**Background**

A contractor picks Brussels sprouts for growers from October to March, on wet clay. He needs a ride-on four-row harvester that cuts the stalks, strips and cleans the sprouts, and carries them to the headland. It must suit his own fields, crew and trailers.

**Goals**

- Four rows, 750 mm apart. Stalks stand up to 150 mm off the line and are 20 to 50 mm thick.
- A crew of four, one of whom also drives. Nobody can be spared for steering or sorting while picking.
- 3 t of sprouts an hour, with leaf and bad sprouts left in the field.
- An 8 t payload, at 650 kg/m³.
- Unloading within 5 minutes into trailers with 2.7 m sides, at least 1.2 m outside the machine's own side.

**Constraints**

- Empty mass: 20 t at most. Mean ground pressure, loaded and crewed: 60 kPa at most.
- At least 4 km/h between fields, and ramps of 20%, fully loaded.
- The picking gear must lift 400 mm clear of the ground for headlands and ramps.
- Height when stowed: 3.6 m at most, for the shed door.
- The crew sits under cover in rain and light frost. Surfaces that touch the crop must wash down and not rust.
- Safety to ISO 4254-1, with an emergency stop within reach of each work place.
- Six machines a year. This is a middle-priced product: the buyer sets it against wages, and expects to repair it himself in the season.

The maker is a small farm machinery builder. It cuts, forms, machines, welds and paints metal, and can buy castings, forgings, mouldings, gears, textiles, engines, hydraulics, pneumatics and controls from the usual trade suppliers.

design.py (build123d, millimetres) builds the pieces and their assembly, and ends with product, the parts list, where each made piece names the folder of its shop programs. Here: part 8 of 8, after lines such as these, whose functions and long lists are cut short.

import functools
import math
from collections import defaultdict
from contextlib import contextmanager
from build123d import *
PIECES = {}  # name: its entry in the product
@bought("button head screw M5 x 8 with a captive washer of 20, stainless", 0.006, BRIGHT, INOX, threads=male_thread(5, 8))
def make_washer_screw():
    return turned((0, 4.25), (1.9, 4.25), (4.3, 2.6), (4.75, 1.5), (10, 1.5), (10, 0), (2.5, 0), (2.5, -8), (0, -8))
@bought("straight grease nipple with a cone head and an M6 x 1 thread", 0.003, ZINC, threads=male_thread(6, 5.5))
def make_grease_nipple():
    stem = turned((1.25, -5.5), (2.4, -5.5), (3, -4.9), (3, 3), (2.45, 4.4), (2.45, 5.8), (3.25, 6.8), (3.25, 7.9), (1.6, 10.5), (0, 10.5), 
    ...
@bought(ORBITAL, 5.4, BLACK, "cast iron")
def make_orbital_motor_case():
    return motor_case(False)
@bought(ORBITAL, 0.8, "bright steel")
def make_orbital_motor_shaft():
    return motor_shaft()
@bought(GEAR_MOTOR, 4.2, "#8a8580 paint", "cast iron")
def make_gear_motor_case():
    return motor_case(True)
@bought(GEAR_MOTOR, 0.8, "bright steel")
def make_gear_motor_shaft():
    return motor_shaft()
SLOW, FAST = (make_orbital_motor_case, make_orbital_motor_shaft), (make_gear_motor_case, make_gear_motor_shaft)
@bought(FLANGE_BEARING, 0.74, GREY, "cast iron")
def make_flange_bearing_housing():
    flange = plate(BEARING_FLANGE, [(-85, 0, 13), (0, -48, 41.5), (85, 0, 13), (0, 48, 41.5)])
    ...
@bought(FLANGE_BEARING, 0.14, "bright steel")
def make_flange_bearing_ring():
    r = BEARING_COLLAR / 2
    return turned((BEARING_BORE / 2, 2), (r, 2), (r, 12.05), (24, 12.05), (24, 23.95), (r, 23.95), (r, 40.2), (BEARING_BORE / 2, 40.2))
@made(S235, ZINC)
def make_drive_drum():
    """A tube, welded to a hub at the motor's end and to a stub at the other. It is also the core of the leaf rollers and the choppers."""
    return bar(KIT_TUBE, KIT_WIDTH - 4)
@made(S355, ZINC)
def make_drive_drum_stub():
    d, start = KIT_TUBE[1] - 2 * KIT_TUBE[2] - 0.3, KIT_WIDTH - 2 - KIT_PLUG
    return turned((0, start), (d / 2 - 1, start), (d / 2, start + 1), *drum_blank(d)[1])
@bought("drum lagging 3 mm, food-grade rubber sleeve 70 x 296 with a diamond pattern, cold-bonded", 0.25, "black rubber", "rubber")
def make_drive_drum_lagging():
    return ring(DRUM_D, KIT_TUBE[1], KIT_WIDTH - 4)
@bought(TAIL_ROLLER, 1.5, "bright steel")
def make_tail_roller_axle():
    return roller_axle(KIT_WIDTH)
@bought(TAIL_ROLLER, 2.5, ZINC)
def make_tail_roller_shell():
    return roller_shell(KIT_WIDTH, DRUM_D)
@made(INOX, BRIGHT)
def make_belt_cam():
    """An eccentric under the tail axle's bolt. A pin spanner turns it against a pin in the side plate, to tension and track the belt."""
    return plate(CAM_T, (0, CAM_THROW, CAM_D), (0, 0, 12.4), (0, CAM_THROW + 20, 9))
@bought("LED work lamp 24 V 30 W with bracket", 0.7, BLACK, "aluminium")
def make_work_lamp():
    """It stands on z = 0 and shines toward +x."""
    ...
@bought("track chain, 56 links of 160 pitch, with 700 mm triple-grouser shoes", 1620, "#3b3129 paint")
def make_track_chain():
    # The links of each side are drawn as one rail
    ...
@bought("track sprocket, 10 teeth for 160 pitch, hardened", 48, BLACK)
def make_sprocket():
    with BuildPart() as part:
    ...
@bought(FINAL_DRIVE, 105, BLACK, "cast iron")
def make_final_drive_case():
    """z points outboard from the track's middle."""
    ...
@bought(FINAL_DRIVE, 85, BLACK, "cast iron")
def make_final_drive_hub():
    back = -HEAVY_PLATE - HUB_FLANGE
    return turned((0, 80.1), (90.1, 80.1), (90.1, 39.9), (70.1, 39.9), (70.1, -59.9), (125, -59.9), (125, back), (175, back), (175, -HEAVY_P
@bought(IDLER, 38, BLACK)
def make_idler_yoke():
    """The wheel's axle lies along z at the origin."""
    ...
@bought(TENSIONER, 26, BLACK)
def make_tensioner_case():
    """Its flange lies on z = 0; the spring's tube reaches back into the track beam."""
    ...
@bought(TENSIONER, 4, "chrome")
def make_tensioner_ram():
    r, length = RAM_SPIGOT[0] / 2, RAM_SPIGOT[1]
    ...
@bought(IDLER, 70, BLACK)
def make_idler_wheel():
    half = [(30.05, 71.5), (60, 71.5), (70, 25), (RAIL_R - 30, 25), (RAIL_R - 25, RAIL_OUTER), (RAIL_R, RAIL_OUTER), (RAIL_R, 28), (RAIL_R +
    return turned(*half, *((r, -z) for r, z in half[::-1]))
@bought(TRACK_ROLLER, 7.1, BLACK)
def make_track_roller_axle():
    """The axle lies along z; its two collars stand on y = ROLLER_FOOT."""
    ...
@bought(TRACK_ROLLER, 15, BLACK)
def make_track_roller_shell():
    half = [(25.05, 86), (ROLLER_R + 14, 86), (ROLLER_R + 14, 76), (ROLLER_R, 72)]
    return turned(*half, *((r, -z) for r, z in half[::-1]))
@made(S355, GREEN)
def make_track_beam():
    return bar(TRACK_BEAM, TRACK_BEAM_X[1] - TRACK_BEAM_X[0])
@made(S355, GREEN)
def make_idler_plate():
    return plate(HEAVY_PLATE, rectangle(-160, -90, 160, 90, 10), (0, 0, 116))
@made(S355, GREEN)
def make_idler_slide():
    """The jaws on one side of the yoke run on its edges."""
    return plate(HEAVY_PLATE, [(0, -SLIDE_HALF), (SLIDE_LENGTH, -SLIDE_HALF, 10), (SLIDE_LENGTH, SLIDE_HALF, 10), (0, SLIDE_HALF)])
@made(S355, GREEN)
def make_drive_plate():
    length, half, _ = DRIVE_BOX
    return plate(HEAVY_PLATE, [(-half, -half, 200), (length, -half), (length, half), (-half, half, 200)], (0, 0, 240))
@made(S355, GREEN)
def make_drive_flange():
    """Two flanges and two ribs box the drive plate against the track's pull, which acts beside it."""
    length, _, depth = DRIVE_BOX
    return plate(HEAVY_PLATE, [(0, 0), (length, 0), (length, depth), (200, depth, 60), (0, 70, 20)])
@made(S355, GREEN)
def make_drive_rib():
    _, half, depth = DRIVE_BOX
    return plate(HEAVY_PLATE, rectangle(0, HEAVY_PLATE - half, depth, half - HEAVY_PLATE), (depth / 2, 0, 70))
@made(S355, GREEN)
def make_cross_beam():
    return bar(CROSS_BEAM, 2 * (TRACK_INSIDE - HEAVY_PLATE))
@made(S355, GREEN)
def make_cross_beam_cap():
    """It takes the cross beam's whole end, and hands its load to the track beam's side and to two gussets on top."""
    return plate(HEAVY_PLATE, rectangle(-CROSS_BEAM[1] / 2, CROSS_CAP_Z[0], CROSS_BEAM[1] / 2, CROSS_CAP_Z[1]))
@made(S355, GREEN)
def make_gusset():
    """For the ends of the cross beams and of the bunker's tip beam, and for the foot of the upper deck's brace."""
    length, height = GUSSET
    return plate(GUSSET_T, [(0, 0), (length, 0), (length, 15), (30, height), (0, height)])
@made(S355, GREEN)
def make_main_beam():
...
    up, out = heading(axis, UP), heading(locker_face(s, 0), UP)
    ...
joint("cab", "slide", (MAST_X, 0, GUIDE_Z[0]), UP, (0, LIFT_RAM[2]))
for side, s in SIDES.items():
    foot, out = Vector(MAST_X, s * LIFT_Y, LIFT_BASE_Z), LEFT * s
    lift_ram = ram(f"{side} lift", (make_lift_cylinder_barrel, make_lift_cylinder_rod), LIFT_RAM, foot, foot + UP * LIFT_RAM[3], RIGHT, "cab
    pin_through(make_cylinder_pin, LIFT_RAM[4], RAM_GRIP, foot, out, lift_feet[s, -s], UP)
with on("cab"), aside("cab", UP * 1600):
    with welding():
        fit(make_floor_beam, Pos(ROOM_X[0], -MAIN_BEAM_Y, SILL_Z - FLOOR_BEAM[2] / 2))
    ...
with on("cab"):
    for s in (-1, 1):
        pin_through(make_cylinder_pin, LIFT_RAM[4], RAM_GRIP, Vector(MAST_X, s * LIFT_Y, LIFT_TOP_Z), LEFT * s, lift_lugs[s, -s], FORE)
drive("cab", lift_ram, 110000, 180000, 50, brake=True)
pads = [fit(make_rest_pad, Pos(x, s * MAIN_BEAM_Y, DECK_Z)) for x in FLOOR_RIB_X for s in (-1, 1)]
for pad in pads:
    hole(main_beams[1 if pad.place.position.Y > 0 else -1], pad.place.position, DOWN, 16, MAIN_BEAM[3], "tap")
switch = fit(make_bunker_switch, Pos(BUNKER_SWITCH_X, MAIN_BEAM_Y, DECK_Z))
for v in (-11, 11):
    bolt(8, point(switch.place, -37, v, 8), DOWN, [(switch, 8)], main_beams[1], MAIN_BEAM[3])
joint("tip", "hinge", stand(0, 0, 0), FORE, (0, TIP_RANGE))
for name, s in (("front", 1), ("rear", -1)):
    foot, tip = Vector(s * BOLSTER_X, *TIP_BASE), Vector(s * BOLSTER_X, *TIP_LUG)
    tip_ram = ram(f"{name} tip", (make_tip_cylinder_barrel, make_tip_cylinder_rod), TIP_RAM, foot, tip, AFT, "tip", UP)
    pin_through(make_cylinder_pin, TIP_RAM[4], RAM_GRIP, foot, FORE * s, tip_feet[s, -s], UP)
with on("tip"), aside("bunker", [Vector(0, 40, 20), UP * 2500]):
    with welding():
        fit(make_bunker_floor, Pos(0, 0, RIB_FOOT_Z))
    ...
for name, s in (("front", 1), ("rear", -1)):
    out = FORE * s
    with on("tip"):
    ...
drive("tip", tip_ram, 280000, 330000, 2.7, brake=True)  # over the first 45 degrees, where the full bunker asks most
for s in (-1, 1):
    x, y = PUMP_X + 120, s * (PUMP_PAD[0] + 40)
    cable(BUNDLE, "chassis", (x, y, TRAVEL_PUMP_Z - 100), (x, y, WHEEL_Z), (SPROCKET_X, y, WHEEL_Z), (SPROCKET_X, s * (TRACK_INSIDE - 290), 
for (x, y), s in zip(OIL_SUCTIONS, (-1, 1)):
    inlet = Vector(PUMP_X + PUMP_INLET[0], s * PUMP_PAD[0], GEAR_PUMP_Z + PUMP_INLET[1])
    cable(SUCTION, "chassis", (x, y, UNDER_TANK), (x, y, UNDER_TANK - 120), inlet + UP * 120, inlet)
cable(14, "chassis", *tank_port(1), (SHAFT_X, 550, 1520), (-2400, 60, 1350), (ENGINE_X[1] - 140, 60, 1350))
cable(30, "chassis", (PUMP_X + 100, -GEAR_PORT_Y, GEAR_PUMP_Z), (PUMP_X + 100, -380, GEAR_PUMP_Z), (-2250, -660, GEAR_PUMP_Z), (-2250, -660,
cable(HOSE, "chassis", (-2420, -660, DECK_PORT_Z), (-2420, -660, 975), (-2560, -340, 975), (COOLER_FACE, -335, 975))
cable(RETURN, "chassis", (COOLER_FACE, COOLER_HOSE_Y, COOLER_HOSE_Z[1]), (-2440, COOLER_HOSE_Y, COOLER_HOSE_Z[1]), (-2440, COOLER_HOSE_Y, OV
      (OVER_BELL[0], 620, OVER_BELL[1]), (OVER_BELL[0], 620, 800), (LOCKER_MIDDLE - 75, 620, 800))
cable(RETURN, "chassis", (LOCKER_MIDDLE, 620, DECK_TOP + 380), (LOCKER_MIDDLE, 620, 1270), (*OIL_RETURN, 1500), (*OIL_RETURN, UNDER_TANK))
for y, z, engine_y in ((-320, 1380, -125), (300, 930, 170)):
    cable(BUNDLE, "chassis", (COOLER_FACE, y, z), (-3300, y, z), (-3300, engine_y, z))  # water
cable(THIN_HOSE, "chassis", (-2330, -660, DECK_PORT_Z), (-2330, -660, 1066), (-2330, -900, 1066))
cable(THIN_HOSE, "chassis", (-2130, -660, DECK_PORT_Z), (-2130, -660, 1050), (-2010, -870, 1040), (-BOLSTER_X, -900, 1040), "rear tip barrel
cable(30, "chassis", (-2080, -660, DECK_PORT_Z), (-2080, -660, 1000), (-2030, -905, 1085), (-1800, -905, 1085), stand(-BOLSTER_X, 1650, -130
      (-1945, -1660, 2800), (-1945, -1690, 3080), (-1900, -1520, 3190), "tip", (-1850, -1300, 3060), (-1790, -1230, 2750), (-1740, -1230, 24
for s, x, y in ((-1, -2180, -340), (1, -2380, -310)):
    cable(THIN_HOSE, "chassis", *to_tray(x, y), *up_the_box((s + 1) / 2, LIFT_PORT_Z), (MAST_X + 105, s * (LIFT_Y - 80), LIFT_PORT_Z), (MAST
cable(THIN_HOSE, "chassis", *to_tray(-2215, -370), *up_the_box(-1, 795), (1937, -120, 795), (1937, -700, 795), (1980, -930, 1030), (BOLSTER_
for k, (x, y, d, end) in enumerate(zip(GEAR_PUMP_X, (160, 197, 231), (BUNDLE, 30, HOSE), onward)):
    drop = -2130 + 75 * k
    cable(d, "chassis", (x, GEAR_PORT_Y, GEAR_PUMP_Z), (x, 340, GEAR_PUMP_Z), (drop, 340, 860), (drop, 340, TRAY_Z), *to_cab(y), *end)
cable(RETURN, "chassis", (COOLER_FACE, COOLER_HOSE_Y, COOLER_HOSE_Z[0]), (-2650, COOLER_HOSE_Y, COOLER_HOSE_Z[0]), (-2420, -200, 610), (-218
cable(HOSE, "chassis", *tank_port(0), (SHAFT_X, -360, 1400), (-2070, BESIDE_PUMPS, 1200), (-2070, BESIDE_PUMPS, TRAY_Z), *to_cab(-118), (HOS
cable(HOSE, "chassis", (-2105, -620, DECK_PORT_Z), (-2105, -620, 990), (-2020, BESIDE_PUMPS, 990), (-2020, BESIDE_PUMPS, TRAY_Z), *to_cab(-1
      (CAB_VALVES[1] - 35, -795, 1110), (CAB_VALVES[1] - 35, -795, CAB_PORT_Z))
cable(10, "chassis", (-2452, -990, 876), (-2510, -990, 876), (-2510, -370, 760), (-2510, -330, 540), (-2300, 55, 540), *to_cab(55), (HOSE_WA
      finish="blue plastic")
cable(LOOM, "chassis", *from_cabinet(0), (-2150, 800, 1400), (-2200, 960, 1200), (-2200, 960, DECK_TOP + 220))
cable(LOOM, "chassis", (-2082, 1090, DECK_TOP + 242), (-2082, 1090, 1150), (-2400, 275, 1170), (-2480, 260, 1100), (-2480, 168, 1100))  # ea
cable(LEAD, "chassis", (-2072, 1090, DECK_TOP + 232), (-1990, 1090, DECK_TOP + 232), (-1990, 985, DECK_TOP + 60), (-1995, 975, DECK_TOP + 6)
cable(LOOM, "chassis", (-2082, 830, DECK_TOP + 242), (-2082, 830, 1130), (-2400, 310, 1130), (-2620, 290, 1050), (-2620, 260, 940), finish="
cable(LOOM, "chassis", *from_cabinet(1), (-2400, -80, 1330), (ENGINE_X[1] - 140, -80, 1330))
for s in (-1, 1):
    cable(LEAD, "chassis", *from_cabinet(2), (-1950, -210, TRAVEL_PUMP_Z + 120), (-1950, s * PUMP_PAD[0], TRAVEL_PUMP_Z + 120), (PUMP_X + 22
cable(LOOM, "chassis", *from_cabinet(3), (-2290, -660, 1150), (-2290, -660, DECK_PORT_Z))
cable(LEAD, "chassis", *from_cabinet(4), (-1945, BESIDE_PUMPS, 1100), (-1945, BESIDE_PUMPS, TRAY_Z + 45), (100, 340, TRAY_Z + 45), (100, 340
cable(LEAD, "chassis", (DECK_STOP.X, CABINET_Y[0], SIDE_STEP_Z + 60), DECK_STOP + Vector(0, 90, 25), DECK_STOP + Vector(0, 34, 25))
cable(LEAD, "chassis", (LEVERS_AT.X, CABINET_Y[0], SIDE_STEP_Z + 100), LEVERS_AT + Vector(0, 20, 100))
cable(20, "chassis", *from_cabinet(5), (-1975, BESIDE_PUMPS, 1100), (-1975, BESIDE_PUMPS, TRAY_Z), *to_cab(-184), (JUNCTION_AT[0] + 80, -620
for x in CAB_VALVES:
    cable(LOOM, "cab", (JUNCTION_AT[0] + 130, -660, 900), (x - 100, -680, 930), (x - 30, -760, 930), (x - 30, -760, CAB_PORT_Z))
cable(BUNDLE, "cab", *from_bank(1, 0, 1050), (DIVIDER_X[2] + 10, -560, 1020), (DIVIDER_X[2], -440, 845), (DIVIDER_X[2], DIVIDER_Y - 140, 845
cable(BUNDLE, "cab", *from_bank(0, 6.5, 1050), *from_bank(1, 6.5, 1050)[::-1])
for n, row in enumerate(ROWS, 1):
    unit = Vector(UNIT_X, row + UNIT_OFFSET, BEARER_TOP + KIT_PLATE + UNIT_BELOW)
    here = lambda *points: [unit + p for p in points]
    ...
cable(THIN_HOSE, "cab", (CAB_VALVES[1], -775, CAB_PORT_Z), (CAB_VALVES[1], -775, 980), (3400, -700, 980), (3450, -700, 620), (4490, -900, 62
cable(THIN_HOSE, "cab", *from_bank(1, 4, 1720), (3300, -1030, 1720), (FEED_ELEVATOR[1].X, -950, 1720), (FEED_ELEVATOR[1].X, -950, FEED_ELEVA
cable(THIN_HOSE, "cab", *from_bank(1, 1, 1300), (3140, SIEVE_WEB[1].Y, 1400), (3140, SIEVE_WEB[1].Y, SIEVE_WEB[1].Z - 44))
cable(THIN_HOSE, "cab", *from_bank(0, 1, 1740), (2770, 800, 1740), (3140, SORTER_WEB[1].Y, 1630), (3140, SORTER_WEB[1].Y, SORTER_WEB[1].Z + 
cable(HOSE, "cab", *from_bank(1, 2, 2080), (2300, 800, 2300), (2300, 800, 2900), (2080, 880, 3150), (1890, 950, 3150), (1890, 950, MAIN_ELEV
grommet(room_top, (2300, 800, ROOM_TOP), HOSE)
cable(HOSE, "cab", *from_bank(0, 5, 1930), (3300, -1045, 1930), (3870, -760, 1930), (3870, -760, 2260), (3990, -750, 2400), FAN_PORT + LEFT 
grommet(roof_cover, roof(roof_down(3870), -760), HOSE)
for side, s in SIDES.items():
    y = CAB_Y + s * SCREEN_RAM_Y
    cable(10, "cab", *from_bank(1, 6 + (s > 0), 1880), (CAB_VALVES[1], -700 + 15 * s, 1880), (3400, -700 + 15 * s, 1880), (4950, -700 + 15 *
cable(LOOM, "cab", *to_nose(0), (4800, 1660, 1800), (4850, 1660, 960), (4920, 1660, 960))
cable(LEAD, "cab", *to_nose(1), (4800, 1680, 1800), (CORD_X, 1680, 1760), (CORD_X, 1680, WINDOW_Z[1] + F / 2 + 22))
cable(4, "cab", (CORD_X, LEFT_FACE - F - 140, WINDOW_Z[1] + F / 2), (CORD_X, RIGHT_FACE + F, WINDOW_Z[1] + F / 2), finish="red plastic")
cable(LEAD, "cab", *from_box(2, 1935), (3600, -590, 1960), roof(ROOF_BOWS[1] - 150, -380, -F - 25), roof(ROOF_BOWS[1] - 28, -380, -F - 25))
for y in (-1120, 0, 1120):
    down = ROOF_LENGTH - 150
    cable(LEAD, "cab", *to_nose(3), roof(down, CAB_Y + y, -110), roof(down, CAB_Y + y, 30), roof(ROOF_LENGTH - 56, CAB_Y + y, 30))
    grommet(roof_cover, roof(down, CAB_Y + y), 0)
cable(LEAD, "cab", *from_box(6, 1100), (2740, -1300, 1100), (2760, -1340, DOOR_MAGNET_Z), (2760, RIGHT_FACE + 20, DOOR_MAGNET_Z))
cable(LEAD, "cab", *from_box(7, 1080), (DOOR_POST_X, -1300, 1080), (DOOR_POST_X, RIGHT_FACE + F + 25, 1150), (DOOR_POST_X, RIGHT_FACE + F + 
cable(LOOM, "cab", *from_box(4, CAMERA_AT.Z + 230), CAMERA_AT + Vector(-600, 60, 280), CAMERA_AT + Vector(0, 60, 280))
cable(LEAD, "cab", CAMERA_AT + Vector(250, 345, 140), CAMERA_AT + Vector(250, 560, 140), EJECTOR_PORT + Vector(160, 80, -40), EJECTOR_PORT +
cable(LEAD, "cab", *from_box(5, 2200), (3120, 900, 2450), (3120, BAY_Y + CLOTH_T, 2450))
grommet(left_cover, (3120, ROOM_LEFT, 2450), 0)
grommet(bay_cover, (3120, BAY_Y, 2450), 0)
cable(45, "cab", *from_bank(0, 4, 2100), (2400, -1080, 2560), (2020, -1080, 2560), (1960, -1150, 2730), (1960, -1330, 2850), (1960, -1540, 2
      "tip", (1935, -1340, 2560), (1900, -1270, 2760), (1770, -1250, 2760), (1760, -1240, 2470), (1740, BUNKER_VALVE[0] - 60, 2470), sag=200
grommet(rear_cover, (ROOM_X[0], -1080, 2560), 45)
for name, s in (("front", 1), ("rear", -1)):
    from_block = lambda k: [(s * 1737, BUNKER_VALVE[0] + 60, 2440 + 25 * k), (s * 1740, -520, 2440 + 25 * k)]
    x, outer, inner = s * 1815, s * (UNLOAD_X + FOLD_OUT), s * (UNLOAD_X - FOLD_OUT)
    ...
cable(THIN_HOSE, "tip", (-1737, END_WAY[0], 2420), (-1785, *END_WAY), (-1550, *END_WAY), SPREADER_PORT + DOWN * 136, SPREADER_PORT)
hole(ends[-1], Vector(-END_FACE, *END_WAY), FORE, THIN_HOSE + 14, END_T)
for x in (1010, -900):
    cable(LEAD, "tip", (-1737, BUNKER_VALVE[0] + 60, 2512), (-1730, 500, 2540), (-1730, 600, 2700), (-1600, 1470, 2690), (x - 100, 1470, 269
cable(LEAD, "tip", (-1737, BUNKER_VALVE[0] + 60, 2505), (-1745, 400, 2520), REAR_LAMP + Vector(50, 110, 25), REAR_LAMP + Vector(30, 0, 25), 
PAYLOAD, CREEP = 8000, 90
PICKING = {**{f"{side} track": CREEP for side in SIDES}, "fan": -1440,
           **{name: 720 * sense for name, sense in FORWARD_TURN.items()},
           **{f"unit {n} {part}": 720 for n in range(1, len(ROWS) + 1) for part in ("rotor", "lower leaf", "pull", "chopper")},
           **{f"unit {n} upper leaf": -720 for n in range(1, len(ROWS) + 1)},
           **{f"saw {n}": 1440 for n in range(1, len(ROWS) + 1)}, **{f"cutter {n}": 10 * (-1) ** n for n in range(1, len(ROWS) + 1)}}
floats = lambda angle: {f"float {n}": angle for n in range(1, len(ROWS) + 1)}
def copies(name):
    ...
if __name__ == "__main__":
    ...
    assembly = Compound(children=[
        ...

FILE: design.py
        *copies("Entry cone"),  # Entry cone
        *copies("Chopper anvil"),  # Chopper anvil
        *copies("Head housing"),  # Head housing
        *copies("Head bearing outer ring"),  # Head bearing outer ring
        *copies("Head bearing inner ring"),  # Head bearing inner ring
        *copies("Head rotor"),  # Head rotor
        *copies("Knife disc"),  # Knife disc
        *copies("Tapped dowel 8x35"),  # Tapped dowel 8x35
        *copies("Knife washer"),  # Knife washer
        *copies("Knife arm"),  # Knife arm
        *copies("Tapped dowel 8x20"),  # Tapped dowel 8x20
        *copies("Knife blade"),  # Knife blade
        *copies("Knife spring"),  # Knife spring
        *copies("Bolt M8x30"),  # Bolt M8x30
        *copies("Rotor pulley"),  # Rotor pulley
        *copies("Set screw M8x20"),  # Set screw M8x20
        *copies("Gear motor case"),  # Gear motor case
        *copies("Gear motor shaft"),  # Gear motor shaft
        *copies("Motor pulley"),  # Motor pulley
        *copies("Head belt"),  # Head belt
        *copies("Leaf sleeve"),  # Leaf sleeve
        *copies("Pull roller"),  # Pull roller
        *copies("Carrier tube"),  # Carrier tube
        *copies("Carrier cheek"),  # Carrier cheek
        *copies("Carrier bridge"),  # Carrier bridge
        *copies("Press roller axle"),  # Press roller axle
        *copies("Press roller shell"),  # Press roller shell
        *copies("Carrier rod"),  # Carrier rod
        *copies("Carrier spring"),  # Carrier spring
        *copies("Spring bridge"),  # Spring bridge
        *copies("Bolt M12x110"),  # Bolt M12x110
        *copies("Chopper blade holder"),  # Chopper blade holder
        *copies("Chopper blade"),  # Chopper blade
        *copies("Chopper guard"),  # Chopper guard
        *copies("Puller guard"),  # Puller guard
        *copies("Belt guard"),  # Belt guard
        *copies("Belt guard lid"),  # Belt guard lid
        *copies("Knife guard"),  # Knife guard
        *copies("Valve block"),  # Valve block
        *copies("Bolt M8x60"),  # Bolt M8x60
        *copies("Stalk eye"),  # Stalk eye
        *copies("Seat"),  # Seat
        *copies("Cutter sector"),  # Cutter sector
        *copies("Cutter boss"),  # Cutter boss
        *copies("Cutter tongue"),  # Cutter tongue
        *copies("Cutter plate"),  # Cutter plate
        *copies("Cutter spine"),  # Cutter spine
        *copies("Float lug"),  # Float lug
        *copies("Foot rest"),  # Foot rest
        *copies("Saw skirt"),  # Saw skirt
        *copies("Cutter skid"),  # Cutter skid
        *copies("Guide finger"),  # Guide finger
        *copies("Saw hub"),  # Saw hub
        *copies("Saw disc"),  # Saw disc
        *copies("Shoulder screw 20x25"),  # Shoulder screw 20x25
        *copies("Cutter washer"),  # Cutter washer
        *copies("Steering sensor"),  # Steering sensor
        *copies("Flow divider"),  # Flow divider
        *copies("Junction box"),  # Junction box
        *copies("Cord switch"),  # Cord switch
        *copies("Console"),  # Console
        *copies("Cab lamp"),  # Cab lamp
        *copies("Elevator guard"),  # Elevator guard
        *copies("Screen long tube"),  # Screen long tube
        *copies("Screen side tube"),  # Screen side tube
        *copies("Screen ram lug"),  # Screen ram lug
        *copies("Screen hinge eye"),  # Screen hinge eye
        *copies("Screen face"),  # Screen face
        *copies("Screen gasket"),  # Screen gasket
        *copies("Screen pane"),  # Screen pane
        *copies("Shoulder screw 16x20"),  # Shoulder screw 16x20
        *copies("Screen cylinder barrel"),  # Screen cylinder barrel
        *copies("Screen cylinder rod"),  # Screen cylinder rod
        *copies("Roof cover"),  # Roof cover
        *copies("Washer screw"),  # Washer screw
        *copies("Right cover"),  # Right cover
        *copies("Right window"),  # Right window
        *copies("Waist strip"),  # Waist strip
        *copies("Nose strip"),  # Nose strip
        *copies("Valance"),  # Valance
        *copies("Vent flap"),  # Vent flap
        *copies("Left cover"),  # Left cover
        *copies("Left window"),  # Left window
        *copies("Left vent pane"),  # Left vent pane
        *copies("Rain flap"),  # Rain flap
        *copies("Work lamp"),  # Work lamp
        *copies("Roof tread plate"),  # Roof tread plate
        *copies("Roof boot"),  # Roof boot
        *copies("Room left cover"),  # Room left cover
        *copies("Bay rear cover"),  # Bay rear cover
        *copies("Main elevator side"),  # Main elevator side
        *copies("Elevator cover"),  # Elevator cover
        *copies("Elevator apron"),  # Elevator apron
        *copies("Main elevator belt"),  # Main elevator belt
        *copies("Elevator head cover"),  # Elevator head cover
        *copies("Room front cover"),  # Room front cover
        *copies("Room rear cover"),  # Room rear cover
        *copies("Room side cover"),  # Room side cover
        *copies("Room side frame"),  # Room side frame
        *copies("Bay side cover"),  # Bay side cover
        *copies("Room top cover"),  # Room top cover
        *copies("Elevator stay"),  # Elevator stay
        *copies("Room tread plate"),  # Room tread plate
        *copies("Heater"),  # Heater
        *copies("Fan base"),  # Fan base
        *copies("Roof hook"),  # Roof hook
        *copies("Fan front"),  # Fan front
        *copies("Fan scroll"),  # Fan scroll
        *copies("Fan back"),  # Fan back
        *copies("Fan spine"),  # Fan spine
        *copies("Fan pedestal"),  # Fan pedestal
        *copies("Fan motor bracket"),  # Fan motor bracket
        *copies("Fan bearer"),  # Fan bearer
        *copies("Fan shaft"),  # Fan shaft
        *copies("Fan valve"),  # Fan valve
        *copies("Outlet back"),  # Outlet back
        *copies("Outlet apron"),  # Outlet apron
        *copies("Outlet cheek"),  # Outlet cheek

        *copies("Impeller disc"),  # Impeller disc
        *copies("Impeller blade"),  # Impeller blade
        *copies("Impeller ring"),  # Impeller ring
        *copies("Inlet cover"),  # Inlet cover
        *copies("Inlet spigot"),  # Inlet spigot
        *copies("Duct bend"),  # Duct bend
        *copies("Suction hose"),  # Suction hose
        *copies("Door magnet"),  # Door magnet
        *copies("Door"),  # Door
        *copies("Door rail"),  # Door rail
        *copies("Door handle"),  # Door handle
        *copies("Door gasket"),  # Door gasket
        *copies("Door panel"),  # Door panel
        *copies("Rest pad"),  # Rest pad
        *copies("Bunker switch"),  # Bunker switch
        *copies("Tip cylinder barrel"),  # Tip cylinder barrel
        *copies("Tip cylinder rod"),  # Tip cylinder rod
        *copies("Bunker floor"),  # Bunker floor
        *copies("Bunker right wall"),  # Bunker right wall
        *copies("Bunker left wall"),  # Bunker left wall
        *copies("Floor rib"),  # Floor rib
        *copies("Right rib"),  # Right rib
        *copies("Left rib"),  # Left rib
        *copies("Chine rib"),  # Chine rib
        *copies("Rib gusset"),  # Rib gusset
        *copies("Left rim"),  # Left rim
        *copies("Bunker end"),  # Bunker end
        *copies("End rim"),  # End rim
        *copies("Pivot tube"),  # Pivot tube
        *copies("Bunker cheek"),  # Bunker cheek
        *copies("Spout cheek"),  # Spout cheek
        *copies("Spout lip"),  # Spout lip
        *copies("Tip stub"),  # Tip stub
        *copies("Tip lug"),  # Tip lug
        *copies("Anchor post"),  # Anchor post
        *copies("Spout divider"),  # Spout divider
        *copies("Tip beam"),  # Tip beam
        *copies("Anchor beam"),  # Anchor beam
        *copies("Anchor lug"),  # Anchor lug
        *copies("Tapped anchor lug"),  # Tapped anchor lug
        *copies("Hood post"),  # Hood post
        *copies("Hood left rail"),  # Hood left rail
        *copies("Hood left bow"),  # Hood left bow
        *copies("Hood right bow"),  # Hood right bow
        *copies("Hood lining"),  # Hood lining
        *copies("Hood panel"),  # Hood panel
        *copies("Inlet cheek"),  # Inlet cheek
        *copies("Inlet roof"),  # Inlet roof
        *copies("Spreader side"),  # Spreader side
        *copies("Plough"),  # Plough
        *copies("Spreader belt"),  # Spreader belt
        *copies("Hood top cover"),  # Hood top cover
        *copies("Hood side cover"),  # Hood side cover
        *copies("Hood end cover"),  # Hood end cover
        *copies("Hood corner cover"),  # Hood corner cover
        *copies("Hood tail gusset"),  # Hood tail gusset
        *copies("Hood tread plate"),  # Hood tread plate
        *copies("Spout gate"),  # Spout gate
        *copies("Spout flap"),  # Spout flap
        *copies("Unloading side"),  # Unloading side
        *copies("Unloading tie"),  # Unloading tie
        *copies("Slider rail"),  # Slider rail
        *copies("Unloading stiffener"),  # Unloading stiffener
        *copies("Fold boss"),  # Fold boss
        *copies("Unloading guide"),  # Unloading guide
        *copies("Edge skirt"),  # Edge skirt
        *copies("Take up lug"),  # Take up lug
        *copies("Unloading drum tube"),  # Unloading drum tube
        *copies("Unloading drum end"),  # Unloading drum end
        *copies("Drum lagging"),  # Drum lagging
        *copies("Unloading wheel"),  # Unloading wheel
        *copies("Unloading pinion"),  # Unloading pinion
        *copies("Bearing cap"),  # Bearing cap
        *copies("Bearing cap lid"),  # Bearing cap lid
        *copies("Wide roller axle"),  # Wide roller axle
        *copies("Wide roller shell"),  # Wide roller shell
        *copies("Unloading belt"),  # Unloading belt
        *copies("Fold bush"),  # Fold bush
        *copies("Fold cylinder barrel"),  # Fold cylinder barrel
        *copies("Fold cylinder rod"),  # Fold cylinder rod
        *copies("Shoulder screw 20x40"),  # Shoulder screw 20x40
        *copies("Pivot pin"),  # Pivot pin
    ])

    product = {
        "name": "Four-row Brussels sprout harvester",
        "yearly": 6,
        "pieces": {name: entry for name, entry in PIECES.items() if PLACES[name]},
        "bodies": BODIES,
        "joins": [*seams(), *JOINS],
        "joints": JOINTS,
        "couples": COUPLES,
        "loops": LOOPS,
        "stops": STOPS,
        "springs": SPRINGS,
        "drives": DRIVES,
        "cables": CABLES,
        "order": ORDER,
        "show": [{"move": {**PICKING, **floats(8)}, "seconds": 1.8, "steady": True},
                 {"move": {"cab": 400, "screen": 60, **floats(FLOAT_RANGE[0])}, "seconds": 0.9},
                 {"move": {"tip": TIP_RANGE, "front fold": -25, "rear fold": -25}, "seconds": 1.4},
                 {"move": {"front belt": 720, "rear belt": 720}, "seconds": 0.6, "steady": True},
                 {"move": {"tip": 0, "front fold": -88, "rear fold": -88, "cab": 0}, "seconds": 1.4}],
        "tools": [{"on": "Bunker floor-1", "at": [0, 50, 1500], "payload_kg": PAYLOAD}],
        "carries": [{"on": ["Bunker floor-1"], "newtons": 9.81 * PAYLOAD}, {"on": [f"Seat-{n}" for n in range(1, len(ROWS) + 1)], "newtons": 1000 * len(ROWS)}],
        "spec": {"grams": 18_000_000, "volts": 24, "hot": {"Heater-1": 70},
                 "flows": [{"of": "air", "bar": 0.02, "in": list(leaf_cone.place.position), "out": [sum(VENT_X) / 2, RIGHT_FACE + F, sum(VENT_Z) / 2], "bore": 150}]},
    }
